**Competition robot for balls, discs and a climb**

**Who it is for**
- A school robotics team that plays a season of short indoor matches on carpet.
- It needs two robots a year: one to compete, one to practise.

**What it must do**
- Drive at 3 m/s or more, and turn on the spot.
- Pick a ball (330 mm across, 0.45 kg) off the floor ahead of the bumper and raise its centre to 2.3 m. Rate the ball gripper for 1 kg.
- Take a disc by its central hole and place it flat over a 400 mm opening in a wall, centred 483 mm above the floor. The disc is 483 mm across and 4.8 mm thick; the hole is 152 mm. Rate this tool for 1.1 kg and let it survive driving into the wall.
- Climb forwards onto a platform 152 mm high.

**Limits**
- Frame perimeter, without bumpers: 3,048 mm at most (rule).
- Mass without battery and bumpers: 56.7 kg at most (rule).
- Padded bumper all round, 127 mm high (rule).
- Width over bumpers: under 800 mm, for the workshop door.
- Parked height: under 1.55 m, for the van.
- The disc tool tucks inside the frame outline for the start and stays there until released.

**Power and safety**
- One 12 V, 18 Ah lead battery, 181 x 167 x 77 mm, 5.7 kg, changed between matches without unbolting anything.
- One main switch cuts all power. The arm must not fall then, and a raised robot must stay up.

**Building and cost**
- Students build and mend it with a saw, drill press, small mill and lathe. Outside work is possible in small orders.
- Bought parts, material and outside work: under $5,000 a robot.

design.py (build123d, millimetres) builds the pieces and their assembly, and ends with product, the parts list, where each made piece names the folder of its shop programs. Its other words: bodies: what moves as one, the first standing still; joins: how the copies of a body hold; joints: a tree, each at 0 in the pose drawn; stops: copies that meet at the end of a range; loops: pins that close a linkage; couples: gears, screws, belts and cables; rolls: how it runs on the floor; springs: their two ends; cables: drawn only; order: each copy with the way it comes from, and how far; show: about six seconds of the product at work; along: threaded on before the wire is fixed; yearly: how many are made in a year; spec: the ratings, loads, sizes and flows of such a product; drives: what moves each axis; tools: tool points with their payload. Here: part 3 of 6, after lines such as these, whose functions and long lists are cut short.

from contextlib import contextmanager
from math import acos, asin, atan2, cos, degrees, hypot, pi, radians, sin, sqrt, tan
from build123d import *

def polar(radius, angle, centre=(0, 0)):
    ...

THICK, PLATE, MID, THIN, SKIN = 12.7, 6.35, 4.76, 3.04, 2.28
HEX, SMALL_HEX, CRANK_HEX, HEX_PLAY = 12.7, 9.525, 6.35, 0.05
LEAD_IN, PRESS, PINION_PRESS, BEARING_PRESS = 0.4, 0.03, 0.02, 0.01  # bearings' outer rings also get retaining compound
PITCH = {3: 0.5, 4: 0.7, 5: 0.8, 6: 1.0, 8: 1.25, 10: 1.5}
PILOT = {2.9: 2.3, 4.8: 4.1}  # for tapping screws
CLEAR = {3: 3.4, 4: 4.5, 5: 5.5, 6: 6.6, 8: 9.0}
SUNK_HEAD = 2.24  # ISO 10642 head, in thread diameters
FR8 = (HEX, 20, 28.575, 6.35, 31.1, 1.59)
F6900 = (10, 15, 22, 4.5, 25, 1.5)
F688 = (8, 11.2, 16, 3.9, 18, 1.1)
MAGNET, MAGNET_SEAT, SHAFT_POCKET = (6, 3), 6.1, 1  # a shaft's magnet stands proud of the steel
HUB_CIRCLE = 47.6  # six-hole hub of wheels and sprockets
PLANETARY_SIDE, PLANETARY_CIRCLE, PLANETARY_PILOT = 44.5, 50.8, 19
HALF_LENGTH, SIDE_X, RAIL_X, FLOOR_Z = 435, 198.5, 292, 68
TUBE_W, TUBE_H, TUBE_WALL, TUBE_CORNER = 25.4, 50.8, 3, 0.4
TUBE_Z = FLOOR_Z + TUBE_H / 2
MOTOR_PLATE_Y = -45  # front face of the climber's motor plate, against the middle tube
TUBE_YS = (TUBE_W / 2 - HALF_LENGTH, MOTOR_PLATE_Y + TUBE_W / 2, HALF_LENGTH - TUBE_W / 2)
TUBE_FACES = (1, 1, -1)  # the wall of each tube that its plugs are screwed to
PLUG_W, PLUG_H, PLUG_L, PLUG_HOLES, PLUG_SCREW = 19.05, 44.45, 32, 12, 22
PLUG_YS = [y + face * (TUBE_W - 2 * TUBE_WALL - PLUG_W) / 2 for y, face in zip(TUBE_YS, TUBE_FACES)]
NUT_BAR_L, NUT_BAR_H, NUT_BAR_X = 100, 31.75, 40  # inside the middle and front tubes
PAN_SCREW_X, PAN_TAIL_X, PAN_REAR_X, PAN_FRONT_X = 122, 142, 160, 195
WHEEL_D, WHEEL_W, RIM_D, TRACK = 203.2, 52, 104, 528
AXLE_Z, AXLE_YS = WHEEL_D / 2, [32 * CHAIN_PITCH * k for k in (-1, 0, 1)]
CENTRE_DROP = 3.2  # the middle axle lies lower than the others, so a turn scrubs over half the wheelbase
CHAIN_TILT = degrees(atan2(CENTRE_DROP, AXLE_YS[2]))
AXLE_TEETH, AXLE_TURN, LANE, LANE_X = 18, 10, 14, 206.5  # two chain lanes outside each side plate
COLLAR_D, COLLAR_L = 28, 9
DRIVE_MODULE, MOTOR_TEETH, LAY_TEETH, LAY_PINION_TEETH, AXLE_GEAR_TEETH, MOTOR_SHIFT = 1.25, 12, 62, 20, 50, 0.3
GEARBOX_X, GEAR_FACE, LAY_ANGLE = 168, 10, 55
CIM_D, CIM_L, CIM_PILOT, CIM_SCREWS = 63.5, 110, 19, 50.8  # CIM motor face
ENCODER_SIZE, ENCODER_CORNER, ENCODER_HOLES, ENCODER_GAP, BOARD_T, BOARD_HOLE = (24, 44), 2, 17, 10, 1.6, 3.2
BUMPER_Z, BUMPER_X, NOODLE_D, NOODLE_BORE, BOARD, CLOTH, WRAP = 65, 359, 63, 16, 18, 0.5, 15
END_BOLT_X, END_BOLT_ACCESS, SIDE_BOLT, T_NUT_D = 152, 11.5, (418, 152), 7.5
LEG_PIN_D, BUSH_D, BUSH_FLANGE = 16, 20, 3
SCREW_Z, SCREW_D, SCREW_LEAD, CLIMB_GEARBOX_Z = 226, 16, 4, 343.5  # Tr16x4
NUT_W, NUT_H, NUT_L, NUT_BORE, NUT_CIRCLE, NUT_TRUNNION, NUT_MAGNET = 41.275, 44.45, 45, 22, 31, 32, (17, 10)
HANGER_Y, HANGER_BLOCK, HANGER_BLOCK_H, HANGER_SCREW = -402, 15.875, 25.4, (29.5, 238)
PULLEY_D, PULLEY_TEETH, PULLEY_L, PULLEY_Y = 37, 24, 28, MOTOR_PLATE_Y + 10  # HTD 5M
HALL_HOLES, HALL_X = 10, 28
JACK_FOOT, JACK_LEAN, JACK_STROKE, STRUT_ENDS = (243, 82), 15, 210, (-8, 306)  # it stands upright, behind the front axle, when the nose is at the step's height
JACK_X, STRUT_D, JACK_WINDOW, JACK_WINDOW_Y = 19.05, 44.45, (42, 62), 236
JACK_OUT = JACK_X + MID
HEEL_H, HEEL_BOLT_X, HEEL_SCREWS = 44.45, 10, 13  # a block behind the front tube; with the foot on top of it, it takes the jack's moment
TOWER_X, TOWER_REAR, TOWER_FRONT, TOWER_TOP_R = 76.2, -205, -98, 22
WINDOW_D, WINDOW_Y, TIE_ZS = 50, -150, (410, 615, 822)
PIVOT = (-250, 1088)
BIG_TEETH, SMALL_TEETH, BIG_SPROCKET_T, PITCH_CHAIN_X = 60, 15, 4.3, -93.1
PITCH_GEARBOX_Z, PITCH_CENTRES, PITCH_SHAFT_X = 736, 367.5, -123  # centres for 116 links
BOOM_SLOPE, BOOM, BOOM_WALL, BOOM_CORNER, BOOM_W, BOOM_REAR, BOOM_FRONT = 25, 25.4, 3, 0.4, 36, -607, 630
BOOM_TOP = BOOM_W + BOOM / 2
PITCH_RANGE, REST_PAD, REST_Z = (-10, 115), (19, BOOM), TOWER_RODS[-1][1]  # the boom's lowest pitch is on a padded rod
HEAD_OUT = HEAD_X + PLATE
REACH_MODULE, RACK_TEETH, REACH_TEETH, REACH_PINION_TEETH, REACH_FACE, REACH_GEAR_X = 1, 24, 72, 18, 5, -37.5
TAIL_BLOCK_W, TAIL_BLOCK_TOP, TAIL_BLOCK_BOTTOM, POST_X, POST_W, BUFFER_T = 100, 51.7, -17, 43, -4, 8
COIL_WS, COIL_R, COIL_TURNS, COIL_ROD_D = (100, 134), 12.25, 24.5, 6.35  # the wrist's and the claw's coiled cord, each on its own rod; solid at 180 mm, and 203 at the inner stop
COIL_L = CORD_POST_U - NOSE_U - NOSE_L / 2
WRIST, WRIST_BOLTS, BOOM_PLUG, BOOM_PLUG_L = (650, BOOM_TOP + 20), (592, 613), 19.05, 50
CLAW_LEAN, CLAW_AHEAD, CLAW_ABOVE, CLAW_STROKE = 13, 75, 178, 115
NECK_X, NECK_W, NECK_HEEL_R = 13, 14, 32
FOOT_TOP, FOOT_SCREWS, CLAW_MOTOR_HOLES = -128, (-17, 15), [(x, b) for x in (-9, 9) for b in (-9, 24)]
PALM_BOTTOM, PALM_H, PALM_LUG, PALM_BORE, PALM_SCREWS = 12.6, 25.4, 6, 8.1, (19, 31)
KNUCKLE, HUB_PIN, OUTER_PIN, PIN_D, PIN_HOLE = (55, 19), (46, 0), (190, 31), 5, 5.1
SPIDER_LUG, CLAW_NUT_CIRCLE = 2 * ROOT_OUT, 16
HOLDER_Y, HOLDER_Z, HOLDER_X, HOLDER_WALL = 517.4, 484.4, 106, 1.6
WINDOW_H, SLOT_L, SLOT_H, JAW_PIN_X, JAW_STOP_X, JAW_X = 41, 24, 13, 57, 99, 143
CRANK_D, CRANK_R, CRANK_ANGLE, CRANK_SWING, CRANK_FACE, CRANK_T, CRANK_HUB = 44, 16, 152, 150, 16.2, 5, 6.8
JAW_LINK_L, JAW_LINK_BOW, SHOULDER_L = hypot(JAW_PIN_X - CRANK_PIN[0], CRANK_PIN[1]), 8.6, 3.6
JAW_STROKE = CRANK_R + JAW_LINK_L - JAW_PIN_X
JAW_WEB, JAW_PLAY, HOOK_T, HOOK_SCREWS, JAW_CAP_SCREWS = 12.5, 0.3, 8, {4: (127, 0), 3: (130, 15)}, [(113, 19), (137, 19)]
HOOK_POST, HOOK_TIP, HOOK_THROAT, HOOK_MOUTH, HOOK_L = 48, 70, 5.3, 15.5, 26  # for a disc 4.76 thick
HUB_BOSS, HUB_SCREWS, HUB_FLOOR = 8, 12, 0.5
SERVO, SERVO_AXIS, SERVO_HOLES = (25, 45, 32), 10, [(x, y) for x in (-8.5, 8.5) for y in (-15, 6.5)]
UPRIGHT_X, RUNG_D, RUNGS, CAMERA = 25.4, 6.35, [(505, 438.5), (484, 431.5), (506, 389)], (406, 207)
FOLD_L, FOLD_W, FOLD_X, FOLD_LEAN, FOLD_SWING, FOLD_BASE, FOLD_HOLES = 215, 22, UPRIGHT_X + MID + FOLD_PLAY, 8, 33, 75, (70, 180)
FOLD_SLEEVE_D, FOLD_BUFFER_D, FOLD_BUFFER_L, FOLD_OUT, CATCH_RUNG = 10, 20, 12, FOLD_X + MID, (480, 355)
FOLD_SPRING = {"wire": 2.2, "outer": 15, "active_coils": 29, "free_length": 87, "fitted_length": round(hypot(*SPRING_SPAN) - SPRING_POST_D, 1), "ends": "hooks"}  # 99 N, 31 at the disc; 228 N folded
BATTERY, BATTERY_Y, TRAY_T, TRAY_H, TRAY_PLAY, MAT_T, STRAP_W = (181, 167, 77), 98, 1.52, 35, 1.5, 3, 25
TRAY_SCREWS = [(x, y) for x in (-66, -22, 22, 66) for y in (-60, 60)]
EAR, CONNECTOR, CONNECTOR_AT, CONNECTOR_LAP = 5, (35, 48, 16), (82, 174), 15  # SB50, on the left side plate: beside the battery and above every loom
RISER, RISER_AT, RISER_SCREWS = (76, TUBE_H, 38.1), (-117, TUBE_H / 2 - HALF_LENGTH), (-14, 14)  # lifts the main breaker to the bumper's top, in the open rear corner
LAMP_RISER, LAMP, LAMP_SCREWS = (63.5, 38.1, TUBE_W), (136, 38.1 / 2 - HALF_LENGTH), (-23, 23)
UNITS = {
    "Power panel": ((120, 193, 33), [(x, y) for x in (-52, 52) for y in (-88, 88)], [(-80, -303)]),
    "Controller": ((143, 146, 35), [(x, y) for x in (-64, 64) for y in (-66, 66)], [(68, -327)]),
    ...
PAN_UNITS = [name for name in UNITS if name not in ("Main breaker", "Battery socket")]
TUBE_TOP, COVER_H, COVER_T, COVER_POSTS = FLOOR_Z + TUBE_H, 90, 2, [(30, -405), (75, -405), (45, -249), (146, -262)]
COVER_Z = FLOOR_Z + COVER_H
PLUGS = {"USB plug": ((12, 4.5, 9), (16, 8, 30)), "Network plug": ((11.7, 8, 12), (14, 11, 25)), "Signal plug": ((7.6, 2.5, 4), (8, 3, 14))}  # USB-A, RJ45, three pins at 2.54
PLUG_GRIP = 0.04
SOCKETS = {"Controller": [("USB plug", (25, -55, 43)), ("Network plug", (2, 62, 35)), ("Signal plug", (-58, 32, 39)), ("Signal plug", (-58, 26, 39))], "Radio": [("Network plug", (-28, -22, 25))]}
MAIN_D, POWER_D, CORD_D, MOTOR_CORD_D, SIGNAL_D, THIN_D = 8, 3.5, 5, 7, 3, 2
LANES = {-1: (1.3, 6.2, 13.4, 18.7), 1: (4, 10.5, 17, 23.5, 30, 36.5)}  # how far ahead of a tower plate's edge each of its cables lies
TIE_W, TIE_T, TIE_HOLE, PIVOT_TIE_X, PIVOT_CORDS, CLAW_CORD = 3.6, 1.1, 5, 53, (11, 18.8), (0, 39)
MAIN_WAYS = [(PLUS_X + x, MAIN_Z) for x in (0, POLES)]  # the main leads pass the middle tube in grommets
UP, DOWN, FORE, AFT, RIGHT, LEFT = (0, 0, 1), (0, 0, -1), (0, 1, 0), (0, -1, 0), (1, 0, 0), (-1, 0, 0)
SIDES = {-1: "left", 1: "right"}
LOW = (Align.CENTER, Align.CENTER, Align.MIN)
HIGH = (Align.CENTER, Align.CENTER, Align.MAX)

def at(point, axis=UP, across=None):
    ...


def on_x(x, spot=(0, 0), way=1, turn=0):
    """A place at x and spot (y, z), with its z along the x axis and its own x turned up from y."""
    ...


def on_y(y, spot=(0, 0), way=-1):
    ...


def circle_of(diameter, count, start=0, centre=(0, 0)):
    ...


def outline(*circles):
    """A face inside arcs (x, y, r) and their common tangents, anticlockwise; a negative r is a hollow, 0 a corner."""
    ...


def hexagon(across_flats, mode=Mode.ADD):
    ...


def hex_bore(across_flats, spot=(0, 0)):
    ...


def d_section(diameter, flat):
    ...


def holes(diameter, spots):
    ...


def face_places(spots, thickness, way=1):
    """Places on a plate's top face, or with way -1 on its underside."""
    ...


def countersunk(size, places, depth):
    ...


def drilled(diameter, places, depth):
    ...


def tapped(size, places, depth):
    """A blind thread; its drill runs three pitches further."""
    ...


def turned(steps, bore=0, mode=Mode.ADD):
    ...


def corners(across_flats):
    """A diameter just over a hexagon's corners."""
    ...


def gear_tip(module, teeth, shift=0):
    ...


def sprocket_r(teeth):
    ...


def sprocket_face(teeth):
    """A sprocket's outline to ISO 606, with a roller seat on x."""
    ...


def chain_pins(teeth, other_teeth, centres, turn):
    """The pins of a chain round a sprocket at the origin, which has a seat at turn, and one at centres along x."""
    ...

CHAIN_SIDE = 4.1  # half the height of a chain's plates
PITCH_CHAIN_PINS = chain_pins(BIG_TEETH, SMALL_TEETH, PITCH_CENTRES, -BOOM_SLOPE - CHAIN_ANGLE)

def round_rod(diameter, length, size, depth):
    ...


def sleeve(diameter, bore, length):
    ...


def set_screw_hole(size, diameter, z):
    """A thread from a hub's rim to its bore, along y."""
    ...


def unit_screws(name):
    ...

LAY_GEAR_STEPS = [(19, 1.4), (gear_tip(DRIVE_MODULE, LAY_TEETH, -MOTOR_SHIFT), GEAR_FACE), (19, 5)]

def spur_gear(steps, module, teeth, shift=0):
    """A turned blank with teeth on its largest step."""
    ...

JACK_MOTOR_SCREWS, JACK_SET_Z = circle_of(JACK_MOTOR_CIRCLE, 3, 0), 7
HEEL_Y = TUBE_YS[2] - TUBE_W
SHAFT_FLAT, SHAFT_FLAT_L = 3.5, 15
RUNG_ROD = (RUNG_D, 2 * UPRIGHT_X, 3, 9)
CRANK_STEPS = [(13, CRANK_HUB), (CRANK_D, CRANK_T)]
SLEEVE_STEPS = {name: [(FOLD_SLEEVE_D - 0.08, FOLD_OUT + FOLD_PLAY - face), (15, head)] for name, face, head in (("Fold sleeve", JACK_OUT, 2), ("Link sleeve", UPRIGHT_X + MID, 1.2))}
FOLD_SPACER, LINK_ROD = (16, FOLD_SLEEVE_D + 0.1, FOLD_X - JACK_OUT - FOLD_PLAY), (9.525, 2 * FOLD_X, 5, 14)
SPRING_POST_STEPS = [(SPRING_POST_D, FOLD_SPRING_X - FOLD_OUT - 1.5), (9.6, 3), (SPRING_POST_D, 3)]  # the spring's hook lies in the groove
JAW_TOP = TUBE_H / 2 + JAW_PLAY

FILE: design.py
def make_fold_link():
    with BuildPart() as link:
        with BuildSketch():
            add(outline((0, 0, FOLD_W / 2), (FOLD_L, 0, FOLD_W / 2)))
        extrude(amount=MID)
        holes(FOLD_SLEEVE_D, [(0, 0), (FOLD_L, 0)])
        holes(CLEAR[5], [(height, 0) for height in FOLD_HOLES])
    return link.part


def make_link_rod():  # joins a left link to its right one
    return round_rod(*LINK_ROD)


def headed_sleeve(name):
    with BuildPart() as bush:
        turned(SLEEVE_STEPS[name], CLEAR[6])
    return bush.part


def make_fold_sleeve():  # four are the links' lower pivots, and two carry the buffers
    return headed_sleeve("Fold sleeve")


def make_link_sleeve():  # the links' upper pivots
    return headed_sleeve("Link sleeve")


def make_fold_spacer():
    return sleeve(*FOLD_SPACER)


def make_spring_post():
    with BuildPart() as post:
        turned(SPRING_POST_STEPS)
        Hole(5 / 2)
    return post.part


def make_fold_spring():
    return make_ring(FOLD_SPRING["outer"], FOLD_SPRING["outer"] - 2 * FOLD_SPRING["wire"], FOLD_SPRING["fitted_length"])


def make_rung():
    return round_rod(*RUNG_ROD)

def make_jaw_tube():
    with BuildPart() as tube:
        with BuildSketch(Plane.YZ):
            with Locations((0, TUBE_W / 2)):
                RectangleRounded(TUBE_H, TUBE_W, TUBE_CORNER)
                Rectangle(TUBE_H - 2 * HOLDER_WALL, TUBE_W - 2 * HOLDER_WALL, mode=Mode.SUBTRACT)
        extrude(amount=HOLDER_X, both=True)
        with BuildSketch():
            RectangleRounded(2 * UPRIGHT_X + 0.1, WINDOW_H, 2.5)
        extrude(amount=TUBE_W, mode=Mode.SUBTRACT)
        with BuildSketch(Plane.XY.offset(TUBE_W)):
            with Locations(*[(side * JAW_PIN_X, 0) for side in SIDES]):
                RectangleRounded(SLOT_L, SLOT_H, 4)
        extrude(amount=-HOLDER_WALL, mode=Mode.SUBTRACT)
        drilled(PILOT[2.9], face_places([(side * JAW_STOP_X, 0) for side in SIDES], TUBE_W), HOLDER_WALL)
    return tube.part


def servo_pocket():
    """The disc gearmotor lies sunk in the hub block, behind the hooks' tips"""
    with BuildSketch(Plane.XY.offset(-HUB_FLOOR)) as pocket:
        with Locations((0, SERVO_AXIS - SERVO[1] / 2)):
            RectangleRounded(SERVO[0] + 0.6, SERVO[1] + 0.6, 3.3)
    return pocket.sketch


def make_hub_block():
    with BuildPart() as block:
        Box(2 * UPRIGHT_X, TUBE_H, THICK, align=HIGH)
        with BuildSketch():
            RectangleRounded(2 * UPRIGHT_X - 0.1, WINDOW_H - 0.2, 2.5)  # keys into the jaw tube's window
        extrude(amount=HUB_BOSS)
        extrude(servo_pocket(), amount=HUB_FLOOR - THICK, mode=Mode.SUBTRACT)
        holes(12, [(0, 0)])
        countersunk(3, face_places(SERVO_HOLES, HUB_BOSS), HUB_BOSS + HUB_FLOOR)
        tapped(4, [on_x(side * UPRIGHT_X, (way * HUB_SCREWS, -THICK / 2), side) for side in SIDES for way in (-1, 1)], 8.5)
    return block.part


def make_crank():
    with BuildPart() as crank:
        turned(CRANK_STEPS)
        hex_bore(CRANK_HEX)
        holes(4, circle_of(2 * CRANK_R, 2))
    return crank.part


def make_jaw_link():  # bowed to clear the crank's hub
    with BuildPart() as link:
        with BuildSketch():
            with BuildLine():
                ThreePointArc((0, 0), (JAW_LINK_L / 2, JAW_LINK_BOW), (JAW_LINK_L, 0))
                offset(amount=4.5)
            make_face()
        extrude(amount=THIN)
        holes(PIN_HOLE, [(0, 0), (JAW_LINK_L, 0)])
    return link.part


def jaw_cheek():
    """The outline of a jaw's head, from the tube's end outward."""
    root = HOLDER_X + 0.1
    with BuildSketch() as cheek:
        with BuildLine():
            Polyline((JAW_X, 12), (JAW_X, JAW_TOP), (root, JAW_TOP), (root, -22))
            ThreePointArc((root, -22), (132, -11), (JAW_X, 12))
        make_face()
    return cheek.sketch


def make_right_jaw():
    room, deep = TUBE_H - 2 * (HOLDER_WALL + JAW_PLAY), TUBE_W - 2 * (HOLDER_WALL + JAW_PLAY)
    with BuildPart() as jaw:
        with BuildSketch(Plane.XY.offset(-JAW_PLAY)):
            add(jaw_cheek())
        extrude(amount=TUBE_W + JAW_PLAY)
        with Locations((36, 0, TUBE_W / 2)):
            Box(HOLDER_X + 0.1 - 36, room, deep, align=(Align.MIN, Align.CENTER, Align.CENTER))
        chamfer(jaw.edges().group_by(Axis.X)[0], 1)
        with Locations((JAW_PIN_X + 7, 0, JAW_WEB)):
            Box(40, room - 7, TUBE_W, align=(Align.MAX, Align.CENTER, Align.MIN), mode=Mode.SUBTRACT)  # room for the link
        with BuildSketch(Plane.XY.offset(TUBE_W)):
            with Locations((JAW_STOP_X - JAW_STROKE / 2, 0)):
                SlotCenterToCenter(JAW_STROKE, 3.4)  # the stop screw runs here
        extrude(amount=-7, mode=Mode.SUBTRACT)
        drilled(5, face_places([(JAW_PIN_X, 0)], JAW_WEB), 9)
        for size, spot in HOOK_SCREWS.items():
            holes(CLEAR[size], [spot])
        drilled(PILOT[2.9], [at((x, JAW_TOP, z), FORE) for x, z in JAW_CAP_SCREWS], 8)
    return jaw.part


def make_right_hook():
    """The disc lies on this plate; the post meets the rim of its 152 mm hole, and the lip's ramp draws it in and keeps it on."""
    face = -JAW_PLAY - HOOK_T
    with BuildPart() as hook:
        with BuildSketch(Plane.XY.offset(face)):
            add(jaw_cheek())
            Polygon((38, -15), (HOLDER_X + 0.1, -22), (HOLDER_X + 0.1, JAW_TOP), (82, JAW_TOP), (80, 33), (75, 33), (62, JAW_TOP), (38, 15), align=None)
        extrude(amount=HOOK_T)
        with BuildSketch(Plane.XZ):
            lip = [(38, 0), (38, HOOK_L), (HOOK_POST + 8, HOOK_L), (HOOK_TIP, HOOK_MOUTH + 1.5), (HOOK_TIP, HOOK_MOUTH), (HOOK_POST + 4, HOOK_THROAT), (HOOK_POST, HOOK_THROAT), (HOOK_POST, 0)]
            Polygon(*[(x, face - ahead) for x, ahead in lip], align=None)
        extrude(amount=12, both=True)
        for size, spot in HOOK_SCREWS.items():
            holes(size + 1, [spot])
    return hook.part


def mirrored(piece):
    with BuildPart() as other:
        add(piece)
        mirror(about=Plane.YZ, mode=Mode.REPLACE)
    return other.part


def make_left_jaw():
    return mirrored(make_right_jaw())


def make_left_hook():
    return mirrored(make_right_hook())


def make_jaw_cap():
    """Lies on a jaw's head and laps over the tube; its y is the jaw's z."""
    with BuildPart() as cap:
        with BuildSketch():
            with Locations((JAW_X - 24, (TUBE_W - HOOK_T) / 2)):
                RectangleRounded(48, TUBE_W + HOOK_T, 3)
        extrude(amount=THIN)
        holes(CLEAR[3], JAW_CAP_SCREWS)
    return cap.part


def make_jaw_buffer():
    with BuildPart() as pad:
        with BuildSketch():
            RectangleRounded(30, 18, 3)
        extrude(amount=4)
    return pad.part


# ================================================================ battery tray and board cover
TRAY_FLAT = [size + 2 * (TRAY_PLAY - TRAY_T) for size in BATTERY[:2]]
TRAY_NOTCH, STRAP_SLOT = 6, (STRAP_W + 2, 4, 25)


def make_battery_tray():
    with BuildPart() as tray:
        Box(*TRAY_FLAT, TRAY_T, align=LOW)
        for plane, reach, width in ((Plane.XZ, TRAY_FLAT[0], TRAY_FLAT[1]), (Plane.YZ, TRAY_FLAT[1], TRAY_FLAT[0])):
            with BuildSketch(plane) as wall:
                with BuildLine():
                    CenterArc((reach / 2, 2 * TRAY_T), 2 * TRAY_T, -90, 90)
                    CenterArc((reach / 2, 2 * TRAY_T), TRAY_T, -90, 90)
                    Line((reach / 2, 0), (reach / 2, TRAY_T))
                    inner, outer = reach / 2 + TRAY_T, reach / 2 + 2 * TRAY_T
                    Polyline((inner, 2 * TRAY_T), (inner, TRAY_H), (outer, TRAY_H), (outer, 2 * TRAY_T))
                make_face()
                mirror(about=Plane.YZ)
            extrude(amount=width / 2 - TRAY_NOTCH, both=True)
        with BuildSketch(Plane.YZ):
            with Locations((0, STRAP_SLOT[2])):
                SlotOverall(STRAP_SLOT[0] + STRAP_SLOT[1], STRAP_SLOT[1])
        extrude(amount=BATTERY[0], both=True, mode=Mode.SUBTRACT)
        holes(CLEAR[3], TRAY_SCREWS)
    return tray.part


def make_battery_mat():
    with BuildPart() as mat:
        with BuildSketch():
            RectangleRounded(BATTERY[0] - 6, BATTERY[1] - 6, 6)
        extrude(amount=MAT_T)
        holes(8, TRAY_SCREWS)
    return mat.part


def make_board_cover():
    rear, front, right, step = -412, -225, 153, (LAMP[0] - LAMP_RISER[0] / 2 - 2, LAMP[1] + LAMP_RISER[1] / 2 + 2)
    with BuildPart() as cover:
        with BuildSketch():
            Polygon((-4, rear), (step[0], rear), step, (right, step[1]), (right, front), (-4, front), align=None)
            fillet(vertices(), 6)
        extrude(amount=COVER_T)
        holes(CLEAR[3], COVER_POSTS)
    return cover.part


def riser(size, y, screw_xs):
    """A length of tube on the rear tube; the driver reaches its screws through the top wall."""
    length, width, height = size
    screws = [(x, TUBE_YS[0] - y) for x in screw_xs]
    with BuildPart() as tube:
        with BuildSketch(Plane.YZ):
            with Locations((0, height / 2)):
                RectangleRounded(width, height, TUBE_CORNER)
                Rectangle(width - 2 * TUBE_WALL, height - 2 * TUBE_WALL, mode=Mode.SUBTRACT)
        extrude(amount=length / 2, both=True)
        drilled(CLEAR[5], face_places(screws, height, -1), TUBE_WALL)
        drilled(END_BOLT_ACCESS, face_places(screws, height), TUBE_WALL)
    return tube.part


def make_breaker_riser():
    with BuildPart() as tube:
        add(riser(RISER, RISER_AT[1], RISER_SCREWS))
        drilled(3, face_places(UNITS["Main breaker"][1], RISER[2]), TUBE_WALL)
    return tube.part


def make_lamp_riser():
    with BuildPart() as tube:
        add(riser(LAMP_RISER, LAMP[1], LAMP_SCREWS))
        drilled(22.5, [at((0, 0, LAMP_RISER[2]))], TUBE_WALL)  # 22 mm panel lamp
    return tube.part


# ================================================================ bought: fasteners and bearings
CAP_HEADS, BUTTON_HEADS = {3: 5.5, 4: 7, 5: 8.5, 6: 10, 8: 13}, {3: 5.7, 4: 7.6, 5: 9.5, 6: 10.5, 8: 14}
KEYS = {3: 2, 4: 2.5, 5: 3, 6: 4, 8: 5}
FASTENERS = {"Cap screw": "ISO4762", "Button screw": "ISO7380", "Sunk screw": "ISO10642", "Set screw": "ISO4026"}


def spun(*points):
    """A round body from its half section, (radius, z) from the axis and back to it."""
    with BuildPart() as body:
        with BuildSketch(Plane.XZ):
            Polygon(*points, align=None)
        revolve(axis=Axis.Z)
    return body.part


def make_screw(kind, size, length):
    r, tip = size / 2, 0.6 * PITCH[size]
    head = {
        "Cap screw": lambda: [(r, 0), (CAP_HEADS[size] / 2, 0), (CAP_HEADS[size] / 2, 0.9 * size), (0.45 * CAP_HEADS[size], size)],
        "Button screw": lambda: [(r, 0), *[(BUTTON_HEADS[size] * part, size * rise) for part, rise in ((0.5, 0), (0.5, 0.08), (0.45, 0.22), (0.22, 0.55))]],
        "Sunk screw": lambda: [(r, r - SUNK_HEAD * r), (SUNK_HEAD * r, 0)],
        "Set screw": lambda: [(r, 0)],
    }[kind]()
    top = head[-1][1]
    with BuildPart() as screw:
        add(spun((0, -length), (r - tip, -length), (r, tip - length), *head, (0, top)))
        with BuildSketch(Plane.XY.offset(top)):
            hexagon(KEYS[size] * {"Cap screw": 1.25, "Set screw": 0.8}.get(kind, 1))
        extrude(amount=-0.42 * size, mode=Mode.SUBTRACT)
    return screw.part


def make_tapping_screw(size, length):
    r, head, top = size / 2, 0.95 * size, 0.83 * size
    return spun((0, -length), (0.2 * r, -length), (r, 0.8 * size - length), (r, 0), (head, 0), (head, 0.6 * top), (0.65 * head, top), (0, top))


def make_ring(outside, bore, length):
    return spun((bore / 2, 0), (outside / 2, 0), (outside / 2, length), (bore / 2, length))


def make_nut(size, across_flats, height, collar=0):
    with BuildPart() as nut:
        with BuildSketch():
            hexagon(across_flats)
        extrude(amount=height)
        Cylinder(0.46 * across_flats, height + collar, align=LOW)
        Hole(size / 2)
    return nut.part


def make_clip(groove, outside, thickness):
    with BuildPart() as clip:
        with BuildSketch():
            Circle(outside / 2)
            Circle(groove / 2, mode=Mode.SUBTRACT)
            Polygon((0, 0), (0.27 * groove, -0.42 * groove), (outside, -0.42 * groove), (outside, 0.42 * groove), (0.27 * groove, 0.42 * groove), align=None, mode=Mode.SUBTRACT)
        extrude(amount=thickness)
    return clip.part


def make_insert(size, length):
    return spun((size / 2, 0), (size / 2, -length), (size / 2 + 0.5, -length), (size / 2 + 0.5, 0))


def make_slug(diameter, length):
    return spun((0, 0), (diameter / 2, 0), (diameter / 2, length), (0, length))


def make_post_buffer():
    return spun((0, -10), (3, -10), (3, 0), (7.5, 0), (7.5, BUFFER_T), (0, BUFFER_T))


def make_shoulder_screw():
    with BuildPart() as screw:
        add(spun((0, -7.4), (2, -7.4), (2, 0), (PIN_D / 2, 0), (PIN_D / 2, SHOULDER_L), (4.5, SHOULDER_L), (4.5, SHOULDER_L + 3.5), (0, SHOULDER_L + 3.5)))
        with BuildSketch(Plane.XY.offset(SHOULDER_L + 3.5)):
            hexagon(2.5)
        extrude(amount=-2, mode=Mode.SUBTRACT)
    return screw.part


def make_outer_ring(bearing):
    """The flange's seating face is on z = 0; the shields lie back from both faces."""
    _, inner, outside, under, flange, lip = bearing
    gap, shield = inner / 2 + 0.1, outside / 2 - 1.1
    middle, race = (lip - under) / 2, [(gap, 1.1), (gap + 1, 1.1), (gap + 1, -1.1), (gap, -1.1)]
    return spun((gap, 0.3 - under), (shield, 0.3 - under), (shield, -under), (outside / 2, -under), (outside / 2, 0), (flange / 2, 0), (flange / 2, lip), (shield, lip),
                (shield, lip - 0.3), (gap, lip - 0.3), *[(r, middle + z) for r, z in race])


def make_inner_ring(bearing):
    with BuildPart() as ring:
        with Locations((0, 0, -bearing[3])):
            Cylinder(bearing[1] / 2, bearing[3] + bearing[5], align=LOW)
        with Locations((0, 0, (bearing[5] - bearing[3]) / 2)):
            Cylinder(bearing[1] / 2 + 1, 2.1)  # the row of balls
        if bearing is FR8:
            hex_bore(HEX)
        else:
            Hole(bearing[0] / 2)
    return ring.part


def make_bush():
    return spun((LEG_PIN_D / 2, -9), (BUSH_D / 2, -9), (BUSH_D / 2, 0), (13, 0), (13, BUSH_FLANGE), (LEG_PIN_D / 2, BUSH_FLANGE))


def make_t_nut():
    return spun((3, -BOARD - CLOTH), (T_NUT_D / 2, -BOARD - CLOTH), (T_NUT_D / 2, 0), (9.5, 0), (9.5, 1.2), (3, 1.2))


def make_staple():
    with BuildPart() as staple:
        Box(10.6, 1.2, 0.5, align=LOW)
        with Locations((-5.05, 0), (5.05, 0)):
            Box(0.5, 1.2, 8, align=HIGH)
    return staple.part


def make_grommet(bore, hole, wall):
    r = hole / 2
    return spun((bore / 2, 1.5), (bore / 2, -wall - 1), (r + 1.5, -wall - 1), (r + 1.5, -wall), (r, -wall), (r, 0), (r + 1.5, 0), (r + 1.5, 1.5))


# ================================================================ bought: wheels, sprockets, chains and belt
WHEEL_HUB_X = LANE_X + 2 * LANE + COLLAR_L
WHEEL_MID = TRACK / 2 - WHEEL_HUB_X


def make_tyre():
    r, half = WHEEL_D / 2, WHEEL_W / 2
    with BuildPart() as tyre:
        with BuildSketch(Plane.XZ):
            add(outline((RIM_D / 2, 7 - half, 0), (r - 20, 20 - half, 20), (r - 20, half - 20, 20), (RIM_D / 2, half - 7, 0)))
            with Locations((r, -9), (r, 9)):
                Rectangle(6, 2.5, mode=Mode.SUBTRACT)
        revolve(axis=Axis.Z)
        for start, z, width, deep in ((0, 0, 17, 3), (5, -20, 21, 9), (5, 20, 21, 9)):
            with Locations((0, 0, z)):
                with PolarLocations(r, 36, start_angle=start):
                    Box(2 * deep, 3.5, width, mode=Mode.SUBTRACT)
    return tyre.part


def make_wheel_hub():
    r, low, high, end = RIM_D / 2, WHEEL_MID - 19, WHEEL_MID + 19, RAIL_X - FR8[5] - 0.6 - WHEEL_HUB_X
    with BuildPart() as hub:
        add(spun((0, 0), (15, 0), (15, WHEEL_MID - 4), (r - 4, WHEEL_MID - 4), (r - 4, low), (r, low), (r, high), (r - 4, high), (r - 4, WHEEL_MID + 4),
                 (15, WHEEL_MID + 4), (15, end - 2), (9.5, end - 2), (9.5, end), (0, end)))
        hex_bore(HEX)
        holes(5, circle_of(HUB_CIRCLE, 6))
        holes(16, circle_of(72, 6, 30))
    return hub.part


def make_axle_sprocket():
    with BuildPart() as sprocket:
        with BuildSketch():
            add(sprocket_face(AXLE_TEETH))
        extrude(amount=2.1, both=True)
        Cylinder(9.5, LANE)
        hex_bore(HEX)
    return sprocket.part


def make_small_sprocket():
    with BuildPart() as sprocket:
        with BuildSketch():
            add(sprocket_face(SMALL_TEETH))
        extrude(amount=2.1, both=True)
        Cylinder(13, 12, align=LOW)
        hex_bore(HEX)
        set_screw_hole(4, 26, 8)
    return sprocket.part


def roller_chain(teeth, other_teeth, centres, pins):
    with BuildPart() as chain:
        with BuildSketch(Plane.XY.offset(2.4), Plane.XY.offset(-5.2)):
            for grow, mode in ((CHAIN_SIDE, Mode.ADD), (-CHAIN_SIDE, Mode.SUBTRACT)):
                add(outline((0, 0, sprocket_r(teeth) + grow), (centres, 0, sprocket_r(other_teeth) + grow)), mode=mode)
        extrude(amount=2.8)
        with Locations(*pins):
            Cylinder(2.45, 11.8)
    return chain.part


def make_drive_chain():
    centres = hypot(AXLE_YS[2], CENTRE_DROP)
    return roller_chain(AXLE_TEETH, AXLE_TEETH, centres, chain_pins(AXLE_TEETH, AXLE_TEETH, centres, AXLE_TURN - CHAIN_TILT))


def make_pitch_chain():
    return roller_chain(BIG_TEETH, SMALL_TEETH, PITCH_CENTRES, PITCH_CHAIN_PINS)


def make_pulley(hex_bored):
    r = PULLEY_D / 2
    with BuildPart() as pulley:
        add(spun((0, 0), (9, 0), (9, 9), (22, 9), (22, 10), (r, 10), (r, 26), (22, 26), (22, 27), (10, 27), (10, PULLEY_L), (0, PULLEY_L)))
        with Locations((0, 0, 18)):
            with PolarLocations(r - 0.5, PULLEY_TEETH):
                Cylinder(1.5, 16, mode=Mode.SUBTRACT)
        if hex_bored:
            hex_bore(HEX)
        else:
            extrude(d_section(10.04, 4.02), amount=PULLEY_L, mode=Mode.SUBTRACT)
    return pulley.part


def make_belt():
    with BuildPart() as belt:
        with BuildSketch():
            for r, mode in ((PULLEY_D / 2 + 2, Mode.ADD), (PULLEY_D / 2, Mode.SUBTRACT)):
                add(outline((0, SCREW_Z, r), (0, CLIMB_GEARBOX_Z, r)), mode=mode)
        extrude(amount=7.5, both=True)
    return belt.part


def make_climb_screw():
    """Its z = 0 is the shoulder at the thrust bearing."""
    rear, seat_end = HANGER_Y + 2 - MOTOR_PLATE_Y, PULLEY_Y - MOTOR_PLATE_Y
    with BuildPart() as screw:
        add(spun((0, rear - 10.5), (5, rear - 10.5), (5, rear), (SCREW_D / 2, rear), (SCREW_D / 2, 0), (6, 0), (6, seat_end - 0.2), (0, seat_end - 0.2)))
        extrude(d_section(10, 4), amount=seat_end + PULLEY_L + 13)
    return screw.part


def make_climb_nut():
    with BuildPart() as nut:
        add(spun((SCREW_D / 2 + 0.05, -24), (NUT_BORE / 2 - 0.03, -24), (NUT_BORE / 2 - 0.03, 0), (20, 0), (20, 6), (SCREW_D / 2 + 0.05, 6)))
        holes(CLEAR[4], circle_of(NUT_CIRCLE, 4, 45))
    return nut.part


# ================================================================ bought: motors and gearboxes, each but the wrist's with its mounting face on z = 0 and its shaft along +z
PITCH_STACK, CLIMB_STACK, REACH_STACK = (14, 11, 12), (17, 13), (17, 11, 12)
CLIMB_INPUT, PITCH_INPUT, TWIN_BRAKE, REACH_BRAKE = 28, 12, 16, (18, 5)
MOTOR_775, MOTOR_550 = (44.4, 67), (38, 66)
CLIMB_TWINS, PITCH_TWINS = 47, 39.6
CIM_SHAFT_L, PINION_Z = 35.6, PLATE + F6900[5] + LAY_GEAR_STEPS[0][1] - 0.5


def make_drive_motor():
    r = CIM_D / 2
    with BuildPart() as motor:
        add(spun((4.05, 1.5), (4.05, -CIM_L + 6), (0, -CIM_L + 6), (0, -CIM_L), (r - 2, -CIM_L), (r, 2 - CIM_L), (r, 10 - CIM_L), (r - 0.5, 10 - CIM_L), (r - 0.5, -10), (r, -10), (r, 0),
                 (CIM_PILOT / 2, 0), (CIM_PILOT / 2, 1.5)))
        drilled(5, face_places(circle_of(CIM_SCREWS, 2), 0), 9)
    return motor.part


def make_drive_motor_shaft():
    with BuildPart() as shaft:
        add(spun((0, 7 - CIM_L), (4, 7 - CIM_L), (4, CIM_SHAFT_L), (0, CIM_SHAFT_L)))
        with Locations((3.9, 0, PINION_Z + 0.5)):
            Box(2, 2, CIM_SHAFT_L - PINION_Z - 0.5, align=LOW)  # its 2 mm key
    return shaft.part


def make_motor_pinion():
    with BuildPart() as pinion:
        spur_gear([(gear_tip(DRIVE_MODULE, MOTOR_TEETH, MOTOR_SHIFT), GEAR_FACE + 1)], DRIVE_MODULE, MOTOR_TEETH, MOTOR_SHIFT)
        Hole((8 - PINION_PRESS) / 2)
        with Locations((4, 0, 0)):
            Box(2, 2.02, 40, mode=Mode.SUBTRACT)
    return pinion.part


def square_stages(stack):
    """One behind the other, with a seam after each but the last."""
    with BuildSketch() as stage:
        Rectangle(PLANETARY_SIDE, PLANETARY_SIDE, rotation=45)
        Circle(29, mode=Mode.INTERSECT)
    for k, length in enumerate(stack):
        extrude(Pos(0, 0, -sum(stack[:k])) * stage.sketch, amount=(0.8 if k + 1 < len(stack) else 0) - length)
    Cylinder(PLANETARY_SIDE / 2 - 0.8, sum(stack), align=HIGH)


def make_planetary(stack):
    """The two mounting threads are on x; each gear stage has a dimple in each flat."""
    with BuildPart() as case:
        square_stages(stack)
        Cylinder(PLANETARY_PILOT / 2, 2.5, align=LOW)
        drilled(16.1, [at((0, 0, 2.5))], 16)
        drilled(5, face_places(circle_of(PLANETARY_CIRCLE, 2), 0), 11)
        middles = [-sum(stack[:k]) - stack[k] / 2 for k in range(1, len(stack))]
        drilled(3, [at((*spot, z), (*spot, 0)) for spot in circle_of(PLANETARY_SIDE, 4, 45) for z in middles], 1)
    return case.part


def make_reach_brake():
    """The brake's stage, which holds the encoder too, and the motor's plate."""
    with BuildPart() as case:
        square_stages(REACH_BRAKE)
        with BuildSketch():
            Circle(30)
            Circle(PLANETARY_SIDE / 2 - 0.8, mode=Mode.SUBTRACT)
        extrude(amount=-0.8, mode=Mode.SUBTRACT)
        flats = [(polar(across, angle + 90, polar(PLANETARY_SIDE / 2, angle)), polar(1, angle)) for angle in range(45, 360, 90) for across in (-5, 5)]
        drilled(2.5, [at((*spot, -3.5), (*way, 0)) for spot, way in flats], 1)  # dimples, as on the gear stages
    return case.part


def twin_lobes(spacing, motor, inset=0):
    return outline(*[(*polar(spacing / 2, 45 + 90 * k), motor[0] / 2 - 0.5 - inset) if k % 2 == 0 else (*polar(18, 45 + 90 * k), 12 - inset) for k in range(4)])


def make_twin_input(spacing, motor, length):
    with BuildPart() as case:
        extrude(twin_lobes(spacing, motor), amount=length, dir=DOWN)
        with Locations(*[(*spot, -length) for spot in circle_of(38, 2, 135)]):
            Cylinder(3.5, 2.5, align=HIGH)
    return case.part


def make_twin_brake(spacing, motor):
    """The stage between a twin input and the gears, with a seam behind it."""
    with BuildPart() as case:
        extrude(twin_lobes(spacing, motor), amount=TWIN_BRAKE - 0.8, dir=DOWN)
        extrude(twin_lobes(spacing, motor, 0.8), amount=TWIN_BRAKE, dir=DOWN)
    return case.part


def make_can_motor(motor, tags=True):
    """A brushed motor with its flux ring, the seams of its rolled can and its end cap, rear bearing boss, vents and, if wanted, tags."""
    ring, length = motor[0] / 2, motor[1]
    can = ring - 1
    with BuildPart() as body:
        add(spun((0, 0), (can, 0), (can, -6), (ring, -6), (ring, -40), (can, -40), (can, 4 - length), (can - 0.4, 3.6 - length), (can, 3.2 - length), (can, 2 - length),
                 (can - 2, -length), (8, -length), (8, -length - 4), (2.5, -length - 4), (2.5, -length - 6), (0, -length - 6)))
        with PolarLocations(can, 1, start_angle=52):
            with Locations((0, 0, -40.5)):
                Box(0.8, 0.6, length - 45, align=HIGH, mode=Mode.SUBTRACT)
        with Locations(*[(way * (can - 4.5), 0, -length) for way in (-1, 1)]):
            Box(4, 12, 4, mode=Mode.SUBTRACT)
            if tags:
                Box(0.8, 5, 16)
    return body.part


def make_output_shaft(collar, length, end_thread=0):
    with BuildPart() as shaft:
        add(spun((0, -13), (8, -13), (8, collar), (0, collar)))
        with BuildSketch():
            hexagon(HEX)
        extrude(amount=length)
        if end_thread:
            drilled(6, [at((0, 0, length))], end_thread)
    return shaft.part


def make_reach_shaft():
    length = HEAD_OUT - REACH_GEAR_X
    with BuildPart() as shaft:
        add(spun((0, -13), (8, -13), (8, 2.5), (F688[0] / 2, 2.5), (F688[0] / 2, length), (0, length)))
        with Locations((0, -SHAFT_FLAT, length)):
            Box(10, 2, SHAFT_FLAT_L, align=(Align.CENTER, Align.MAX, Align.MAX), mode=Mode.SUBTRACT)
    return shaft.part


def make_wrist_gearmotor():
    """Its foot lies on the boom, 20 under the output; z is across the boom."""
    foot = BOOM_TOP - WRIST[1]
    with BuildPart() as case:
        with BuildSketch():
            add(outline((0, 0, -foot), (-8, 22, 10), (-68, 32, 0), (-68, foot, 0)))
        extrude(amount=12.5, both=True)
        with Locations(at((-68, 17, 0), LEFT)):
            Cylinder(14, 72, align=LOW)
        Hole(16.1 / 2)
        drilled(6, [at((u - WRIST[0], foot, 0), AFT) for u in WRIST_BOLTS], 12)
    return case.part


def make_wrist_shaft():
    with BuildPart() as shaft:
        Cylinder(8, 2 * NECK_X)
        with BuildSketch():
            hexagon(HEX)
        extrude(amount=NECK_X + MID, both=True)
    return shaft.part


def make_claw_gearmotor():
    with BuildPart() as case:
        with BuildSketch():
            with Locations((0, 9)):
                RectangleRounded(32, 46, 3)
        extrude(amount=-29)
        with Locations(at((0, 32, -14.5), FORE)):
            Cylinder(14, 57, align=LOW)
        drilled(8.1, [at((0, 0, 0))], 21)
        drilled(3, face_places(CLAW_MOTOR_HOLES, 0), 9)
    return case.part


def make_claw_screw():
    return spun((0, -20), (4, -20), (4, PALM_SCREWS[1] - 4 - FOOT_TOP + THICK), (0, PALM_SCREWS[1] - 4 - FOOT_TOP + THICK))


def make_claw_nut():
    top = PALM_BOTTOM + THICK / 2 - 0.1  # meets the palm when the claw is shut
    with BuildPart() as nut:
        add(spun((4.05, -3.5), (11, -3.5), (11, 0), (5.1, 0), (5.1, top), (4.05, top)))
        holes(CLEAR[3], circle_of(CLAW_NUT_CIRCLE, 2, 90))
    return nut.part


def make_jack_gearmotor():
    """Its x is f and its y is s; it stands on three bosses, and the worm and the motor lie ahead of the wheel."""
    boss = 3
    with BuildPart() as case:
        with BuildSketch(Plane.XY.offset(-boss)):
            add(outline((0, 0, 22), (24, -8, 7), (26, 48, 5), (8, 48, 5)))
        extrude(amount=-22)
        with Locations(*JACK_MOTOR_SCREWS):
            Cylinder(4.5, boss, align=HIGH)
        with Locations(at((17, 53, -boss - 11.5), FORE)):
            Cylinder(14, 72, align=LOW)
        drilled(16.1, [at((0, 0, 0))], 21)
        drilled(4, face_places(JACK_MOTOR_SCREWS, 0), 9)
    return case.part


def make_jack_shaft():
    with BuildPart() as shaft:
        add(spun((0, -20), (8, -20), (8, MID), (0, MID)))
        with BuildSketch():
            hexagon(SMALL_HEX)
        extrude(amount=JACK_OUT + JACK_X - F688[5] - 0.1)
        Cylinder(F688[0] / 2, 2 * JACK_OUT - 1, align=LOW)
    return shaft.part


def make_disc_gearmotor():
    with BuildPart() as case:
        with BuildSketch():
            with Locations((0, SERVO_AXIS - SERVO[1] / 2)):
                RectangleRounded(*SERVO[:2], 3.3)
        extrude(amount=-SERVO[2])
        drilled(10.1, [at((0, 0, 0))], 12)
        drilled(3, face_places(SERVO_HOLES, 0), 9)
    return case.part


DISC_SHAFT_L = HUB_FLOOR + CRANK_FACE + CRANK_T - 0.2


def make_disc_shaft():
    with BuildPart() as shaft:
        add(spun((0, -11), (5, -11), (5, HUB_FLOOR + CRANK_FACE - CRANK_HUB), (0, HUB_FLOOR + CRANK_FACE - CRANK_HUB)))
        with BuildSketch():
            hexagon(CRANK_HEX)
        extrude(amount=DISC_SHAFT_L)
        drilled(4, [at((0, 0, DISC_SHAFT_L))], 10)
    return shaft.part


# ================================================================ bought: electrics
def make_unit(name, blocks=()):
    """A cased unit with sunk mounting holes; blocks (x, y, length, width, height) are its sockets, breakers and terminals."""
    size, mounts, _ = UNITS[name]
    with BuildPart() as unit:
        with BuildSketch():
            RectangleRounded(size[0], size[1], 5)
        extrude(amount=size[2])
        for x, y, *block in blocks:
            with Locations((x, y, size[2])):
                Box(*block, align=LOW)
        for plug, mouth in SOCKETS.get(name, ()):
            width, thickness, depth = PLUGS[plug][0]
            with Locations(mouth):
                Box(width, thickness - PLUG_GRIP, depth, align=HIGH, mode=Mode.SUBTRACT)
        holes(CLEAR[3], mounts)
        drilled(7, face_places(mounts, size[2]), size[2] - EAR)
    return unit.part


def make_plug(name):
    nose, body = PLUGS[name]
    with BuildPart() as plug:
        Box(*body, align=LOW)
        chamfer(plug.edges().group_by(Axis.Z)[-1], 0.5)
        Box(*nose, align=HIGH)
    return plug.part


def make_power_panel():
    return make_unit("Power panel", [(x, y, 26, 8, 12) for x in (-18, 18) for y in range(-70, 71, 20)])


def make_controller():
    return make_unit("Controller", [(-58, 0, 10, 80, 4), (58, 0, 10, 80, 4), (0, 0, 50, 9, 5), (25, -55, 24, 22, 8)])


def make_regulator():
    return make_unit("Regulator", [(0, -18, 36, 8, 3), (0, 18, 36, 8, 3)])


def make_radio():
    return make_unit("Radio")


def make_main_breaker():
    return make_unit("Main breaker", [(0, 0, 14, 14, 9)])


def make_brake_module():
    return make_unit("Brake module", [(0, -18, 44, 8, 3), (0, 18, 44, 8, 3)])


def connector_lap(way):
    """Takes off the half of a connector's nose that its mate fills."""
    with Locations((0, way * (CONNECTOR[1] - CONNECTOR_LAP) / 2, CONNECTOR[2] * (2 + way) / 4)):
        Box(CONNECTOR[0], CONNECTOR_LAP, CONNECTOR[2] / 2, mode=Mode.SUBTRACT)


def make_battery_socket():
    with BuildPart() as socket:
        add(make_unit("Battery socket"))
        connector_lap(1)
    return socket.part


def make_battery_plug():
    with BuildPart() as plug:
        Box(*CONNECTOR, align=LOW)
        connector_lap(-1)
    return plug.part


def make_speed_controller():
    return make_unit("Speed controller", [(-14, 0, 8, 22, 3), (14, 0, 8, 22, 3)])


BATTERY_POSTS = [(side * 75, BATTERY[1] / 2 - 8, BATTERY[2] - 14) for side in SIDES]


def make_battery():
    with BuildPart() as battery:
        Box(*BATTERY, align=LOW)
        fillet(battery.edges().filter_by(Axis.Y), 3)
        with Locations(*BATTERY_POSTS):
            Box(32, 16, 28, mode=Mode.SUBTRACT)
            Box(12, 16, 3)
    return battery.part


def make_strap():
    side, top, hook = BATTERY[0] / 2 + TRAY_PLAY + TRAY_T, TRAY_T + MAT_T + BATTERY[2], STRAP_SLOT[2] + STRAP_SLOT[1] / 2
    with BuildPart() as strap:
        with BuildSketch(Plane.XZ):
            half = [(side - 2.4, hook + 4), (side - 2.4, hook - 1.2), (side + 1.2, hook - 1.2), (side + 1.2, TRAY_H), (BATTERY[0] / 2 + 1.2, top + 1.2)]
            back = [(BATTERY[0] / 2, top), (side, TRAY_H), (side, hook), (side - TRAY_T, hook), (side - TRAY_T, hook + 4)]
            Polygon(*half, *[(-x, z) for x, z in reversed(back + half)], *back, align=None)
        extrude(amount=STRAP_W / 2, both=True)
        with Locations((30, 0, top)):
            Box(45, STRAP_W + 6, 8, align=LOW)  # buckle
    return strap.part


def cable_tie(*circles):
    """Drawn tight round these circles; its head sits on the first."""
    x, y, r = circles[0]
    with BuildPart() as tie:
        with BuildSketch():
            add(outline(*[(a, b, c + TIE_T) for a, b, c in circles]))
            with Locations((x - r - 2, y)):
                Rectangle(4, 5)
            add(outline(*circles), mode=Mode.SUBTRACT)
        extrude(amount=TIE_W / 2, both=True)
    return tie.part


def make_tower_tie(side, thickest):
    """From a window's edge round the plate's front edge and its cables."""
    front, half = TOWER_FRONT - WINDOW_Y - WINDOW_D / 2 + LANES[side][-1], max(PLATE, thickest + 0.4) / 2
    return cable_tie((0.1, -PLATE / 2 + 0.15, 0.25), (front, 1.5 - half, 1.6), (front, half - 1.5, 1.6), (0.1, PLATE / 2 - 0.15, 0.25))


def make_pivot_tie():
    return cable_tie((0, 0, corners(HEX) / 2), (PIVOT_CORDS[1], 0, MOTOR_CORD_D / 2 + 0.1))


def make_wrist_tie():
    return cable_tie((0, 17, 14.05), (*CLAW_CORD, MOTOR_CORD_D / 2 + 0.1))

def make_link_tie():
    """Round a link and the cord on its face."""
    near, edge = CORD_D / 2 + 0.35, FOLD_W / 2 - 0.15
    return cable_tie((0, 0, CORD_D / 2 + 0.1), *[(x, way * edge, 0.25) for x, way in ((near, -1), (near + MID - 0.3, -1), (near + MID - 0.3, 1), (near, 1))])


def make_plate_tie(d, spread, plate):
    """Round one cable, or two that lie so far apart, and through two holes in the plate under them."""
    r, edge, under = d / 2 + 0.1, (spread + d) / 2 + 0.5, -d / 2 - 0.2 - plate + 0.15
    return cable_tie((-spread / 2, 0, r), (-edge, under, 0.25), (edge, under, 0.25), *([(spread / 2, 0, r)] if spread else []))


def make_coiled_cord():
    """Along z, as it lies between the nose block and the cord post."""
    height = COIL_L - MOTOR_CORD_D
    with BuildPart() as coil:
        with BuildLine() as path:
            Helix(height / COIL_TURNS, height, COIL_R, center=(0, 0, MOTOR_CORD_D / 2))
        with BuildSketch(Plane(path.line @ 0, z_dir=path.line % 0)):
            Circle(MOTOR_CORD_D / 2)
        sweep(is_frenet=True)
    return coil.part


def make_rest_pad():
    """It is stretched over its rod."""
    with BuildPart() as pad:
        Cylinder(REST_PAD[0] / 2, REST_PAD[1])
        hex_bore(HEX - HEX_PLAY)
    return pad.part


def make_cover_post():
    with BuildPart() as post:
        with BuildSketch():
            hexagon(6)
        extrude(amount=COVER_H)
        Cylinder(3 / 2, THIN, align=HIGH)
        drilled(3, [at((0, 0, COVER_H))], 9)
    return post.part


def make_thumb_screw():
    return spun((0, -8), (1.5, -8), (1.5, 0), (3, 0), (3, 5), (6, 5), (6, 7.5), (0, 7.5))


def make_lamp():
    return spun((0, -20), (11, -20), (11, 0), (14.5, 0), (14.5, 32), (11, 38), (0, 38))


def make_hall_switch():
    with BuildPart() as switch:
        with BuildSketch():
            RectangleRounded(2 * HALL_HOLES + 10, 12, 2)
        extrude(amount=5)
        countersunk(3, face_places(circle_of(2 * HALL_HOLES, 2), 5), 5)
    return switch.part


def make_camera():
    with BuildPart() as camera:
        Box(2 * JACK_X, 28, 28)
        with Locations(at((0, 14, 0), FORE)):
            Cylinder(8, 12, align=LOW)
        drilled(4, [on_x(side * JACK_X, (0, 0), side) for side in SIDES], 9)
    return camera.part


# ================================================================ where each copy stands, what it moves with, and how it goes in
PLACES, BODIES, ORDER, JOINS, JOINTS, COUPLES, LOOPS, STOPS, SPRINGS, DRIVES = {}, {"frame": []}, [], [], [], [], [], [], [], []
BENCHES = [ORDER]
HEAD = Pos(0, *PIVOT) * Rot(-BOOM_SLOPE, 0, 0)
CLAW = HEAD * Pos(0, *WRIST) * Rot(BOOM_SLOPE - CLAW_LEAN, 0, 0) * Pos(0, CLAW_AHEAD, CLAW_ABOVE)
HOLDER = on_y(HOLDER_Y, (0, HOLDER_Z))
JACK = Pos(0, *JACK_FOOT) * Rot(-JACK_LEAN, 0, 0)
BATTERY_SOCKET = on_x(-SIDE_X, CONNECTOR_AT, 1, -90)


def point(place, *local):
    return [round(v, 6) for v in (place * Pos(*local)).position]


def heading(place, local=UP):
    return [round(v, 9) for v in (place * Pos(*local)).position - place.position]


def copy(piece, place, body="frame"):
    PLACES.setdefault(piece, []).append(place)
    BODIES.setdefault(body, []).append(name := f"{piece}-{len(PLACES[piece])}")
    return name


def put(names, way, travel):
    first = not BENCHES[-1] or BENCHES[-1] is ORDER and all("group" in step for step in ORDER)
    BENCHES[-1].append({"put": list(names)} if first else {"put": list(names), "from": list(way), "travel": travel})


def fit(piece, place, body="frame", way=1, travel=30):
    """One copy; it comes from way, a direction or the sign of its own z."""
    name = copy(piece, place, body)
    put([name], heading(place, (0, 0, way)) if way in (1, -1) else way, travel)
    return name


def fit_all(piece, places, body="frame", way=1, travel=30):
    return [fit(piece, place, body, way, travel) for place in places]


def screws(kind, size, length, places, body="frame"):
    """Screws that go in from the same side share a step."""
    steps = {}
    for place in places:
        steps.setdefault(tuple(v + 0.0 for v in heading(place)), []).append(copy(f"{kind} M{size}x{length}", place, body))
    for way, names in steps.items():
        put(names, way, length + 2)
    return [name for names in steps.values() for name in names]


def set_screw(hub, z, body, flat=HEX / 2, length=6):
    screws("Set screw", 4, length, [hub * at((0, flat + length, z), FORE)], body)


def wind(piece, place, how="wound", body="frame"):
    BENCHES[-1].append({"put": [name := copy(piece, place, body)], "in_place": how})
    return name


def press(piece, place, into, body="frame", way=1, travel=12):
    JOINS.append([name := fit(piece, place, body, way, travel), into, "press"])
    return name


def magnet(place, into, body, way=1):
    JOINS.append([fit("Magnet", place * Pos(0, 0, -MAGNET[1]), body, way, 12), into, "glue"])


def shaft_magnet(end, shaft, body):
    JOINS.append([fit("Shaft magnet", end * Pos(0, 0, -SHAFT_POCKET), body, travel=12), shaft, "glue"])


def bearing(kind, place, housing, fixed, turning):
    outer, inner = copy(f"{kind} outer ring", place, fixed), copy(f"{kind} inner ring", place, turning)
    put([outer, inner], heading(place), 14)
    JOINS.append([outer, housing, "press"])


@contextmanager
def bench(name, way=None, travel=None):
    """What is fitted inside is built aside as a group, which then comes from way."""
    BENCHES.append([])
    yield
    ORDER.append({"group": name, "steps": BENCHES.pop()})
    put([f"@{name}"], way, travel)


def hinge(name, on, moves, place, **more):
    JOINTS.append({"name": name, "type": "hinge", "on": on, "moves": moves, "at": point(place), "axis": heading(place), **more})


def slide(name, on, moves, place, low, high, **more):
    JOINTS.append({"name": name, "type": "slide", "on": on, "moves": moves, "at": point(place), "axis": heading(place), "range": [low, round(high, 2)], **more})


def couple(follows, drive, follower, driver, **how):
    COUPLES.append({"follows": follows, "drive": drive, "between": [follower, driver], **how})


def loop(first, second, place):
    LOOPS.append({"between": [first, second], "at": point(place), "axis": heading(place)})


def stop(joint, value, *between):
    STOPS.append({"joint": joint, "at": round(value, 2), "between": list(between)})


def spring(name, place, length, first, second):
    SPRINGS.append({"copy": name, "from": [first, point(place)], "to": [second, point(place, 0, 0, length)]})


def drive(joint, case, output, rated, peak, speed, **more):
    DRIVES.append({"joint": joint, "by": [case, output], "rated": rated, "peak": peak, "speed": speed, **more})


def encoder(place):
    """A board over a shaft's magnet; place is on the plate's face."""
    spots = circle_of(2 * ENCODER_HOLES, 2, 90)
    fit_all("Board spacer", [place * Pos(*spot) for spot in spots], travel=10)
    fit("Encoder board", place * Pos(0, 0, ENCODER_GAP), travel=10)
    screws("Button screw", 3, 16, [place * Pos(*spot, ENCODER_GAP + BOARD_T) for spot in spots])


def hall_switch(place, body="frame"):
    fit("Hall switch", place, body, travel=10)
    screws("Sunk screw", 3, 10, [place * Pos(*spot, 5) for spot in circle_of(2 * HALL_HOLES, 2)], body)


def twin_gearmotor(name, place, stages, spacing, shaft_place, shaft_body):
    """Its stages [(name, length), ...] lie one behind the other, and the two motors behind the last."""
    parts = []
    for stage, length in stages:
        parts.append(copy(f"{name} {stage}", place))
        place = place * Pos(0, 0, -length)
    motors = [copy(f"{name} motor", place * Pos(*spot) * Rot(0, 0, 135)) for spot in circle_of(spacing, 2, 45)]
    shaft = copy(f"{name} gearbox shaft", shaft_place, shaft_body)
    put([*parts, shaft, *motors], heading(place, DOWN), 60)
    return parts[0], shaft


def lay_floor():
    fit("Belly pan", Pos(0, 0, FLOOR_Z - THIN))
    for name, y, plug_y, face in zip(("Rear", "Middle", "Front"), TUBE_YS, PLUG_YS, TUBE_FACES):
        with bench(f"{name.lower()} tube", UP, 60):
            tube = fit(f"{name} tube", Pos(0, y, TUBE_Z))
            if name != "Rear":
                fit("Nut bar", Pos(0, y, TUBE_Z), way=RIGHT, travel=SIDE_X + NUT_BAR_L)
            if name == "Middle":
                screws("Button screw", 8, 16, [Pos(0, y, TUBE_TOP)])
                JOINS.extend([fit("Tube grommet", on_y(y + wall * TUBE_W / 2, spot, wall), travel=8), tube, "snap"] for wall in (-1, 1) for spot in MAIN_WAYS)
            if name == "Front":
                fit("Jack heel", Pos(0, HEEL_Y, TUBE_Z), way=AFT)
                screws("Cap screw", 6, 40, [on_y(HEEL_Y - TUBE_W / 2, (side * HEEL_BOLT_X, TUBE_Z)) for side in SIDES])
            fit_all("Tube plug", [on_x(side * SIDE_X, (plug_y, TUBE_Z), side) for side in SIDES], travel=PLUG_L + 5)
            screws("Button screw", 6, 16, [on_y(y + face * TUBE_W / 2, (side * (SIDE_X - PLUG_SCREW), TUBE_Z), face) for side in SIDES])
    put([copy("Tapping screw 4.8x9.5", at((side * PAN_SCREW_X, y, FLOOR_Z - THIN), DOWN)) for side in SIDES for y in TUBE_YS], DOWN, 12)


def lay_electrics():
    for name in PAN_UNITS:
        put([copy(name, Pos(*stand, FLOOR_Z)) for stand in UNITS[name][2]], UP, 70)
        screws("Cap screw", 3, 8, [Pos(*spot, FLOOR_Z + EAR) for spot in unit_screws(name)])
    tray = Pos(0, BATTERY_Y, FLOOR_Z)
    name = fit("Battery tray", tray, travel=60)
    screws("Button screw", 3, 5, [tray * Pos(*spot, TRAY_T) for spot in TRAY_SCREWS])
    JOINS.append([fit("Battery mat", tray * Pos(0, 0, TRAY_T), travel=50), name, "glue"])
    for name, sockets in SOCKETS.items():
        for plug, mouth in sockets:
            press(plug, Pos(*UNITS[name][2][0], FLOOR_Z) * Pos(*mouth), f"{name}-1", travel=20)
    fit_all("Cover post", [Pos(*spot, FLOOR_Z) for spot in COVER_POSTS], travel=10)
    fit("Board cover", Pos(0, 0, COVER_Z))
    put([copy("Thumb screw", Pos(*spot, COVER_Z + COVER_T)) for spot in COVER_POSTS], UP, 10)
    with bench("lamp", UP, 30):
        fit("Lamp riser", Pos(*LAMP, TUBE_TOP))
        fit("Lamp nut", at((*LAMP, TUBE_TOP + LAMP_RISER[2] - TUBE_WALL), DOWN), way=LEFT, travel=50)
        fit("Signal lamp", Pos(*LAMP, TUBE_TOP + LAMP_RISER[2]))
    fit("Breaker riser", Pos(*RISER_AT, TUBE_TOP))
    xs = [*[RISER_AT[0] + x for x in RISER_SCREWS], *[LAMP[0] + x for x in LAMP_SCREWS]]
    put([copy("Tapping screw 4.8x9.5", Pos(x, TUBE_YS[0], TUBE_TOP + TUBE_WALL)) for x in xs], UP, 50)
    fit("Main breaker", Pos(*RISER_AT, TUBE_TOP + RISER[2]))
    screws("Cap screw", 3, 8, [Pos(*spot, TUBE_TOP + RISER[2] + EAR) for spot in unit_screws("Main breaker")])
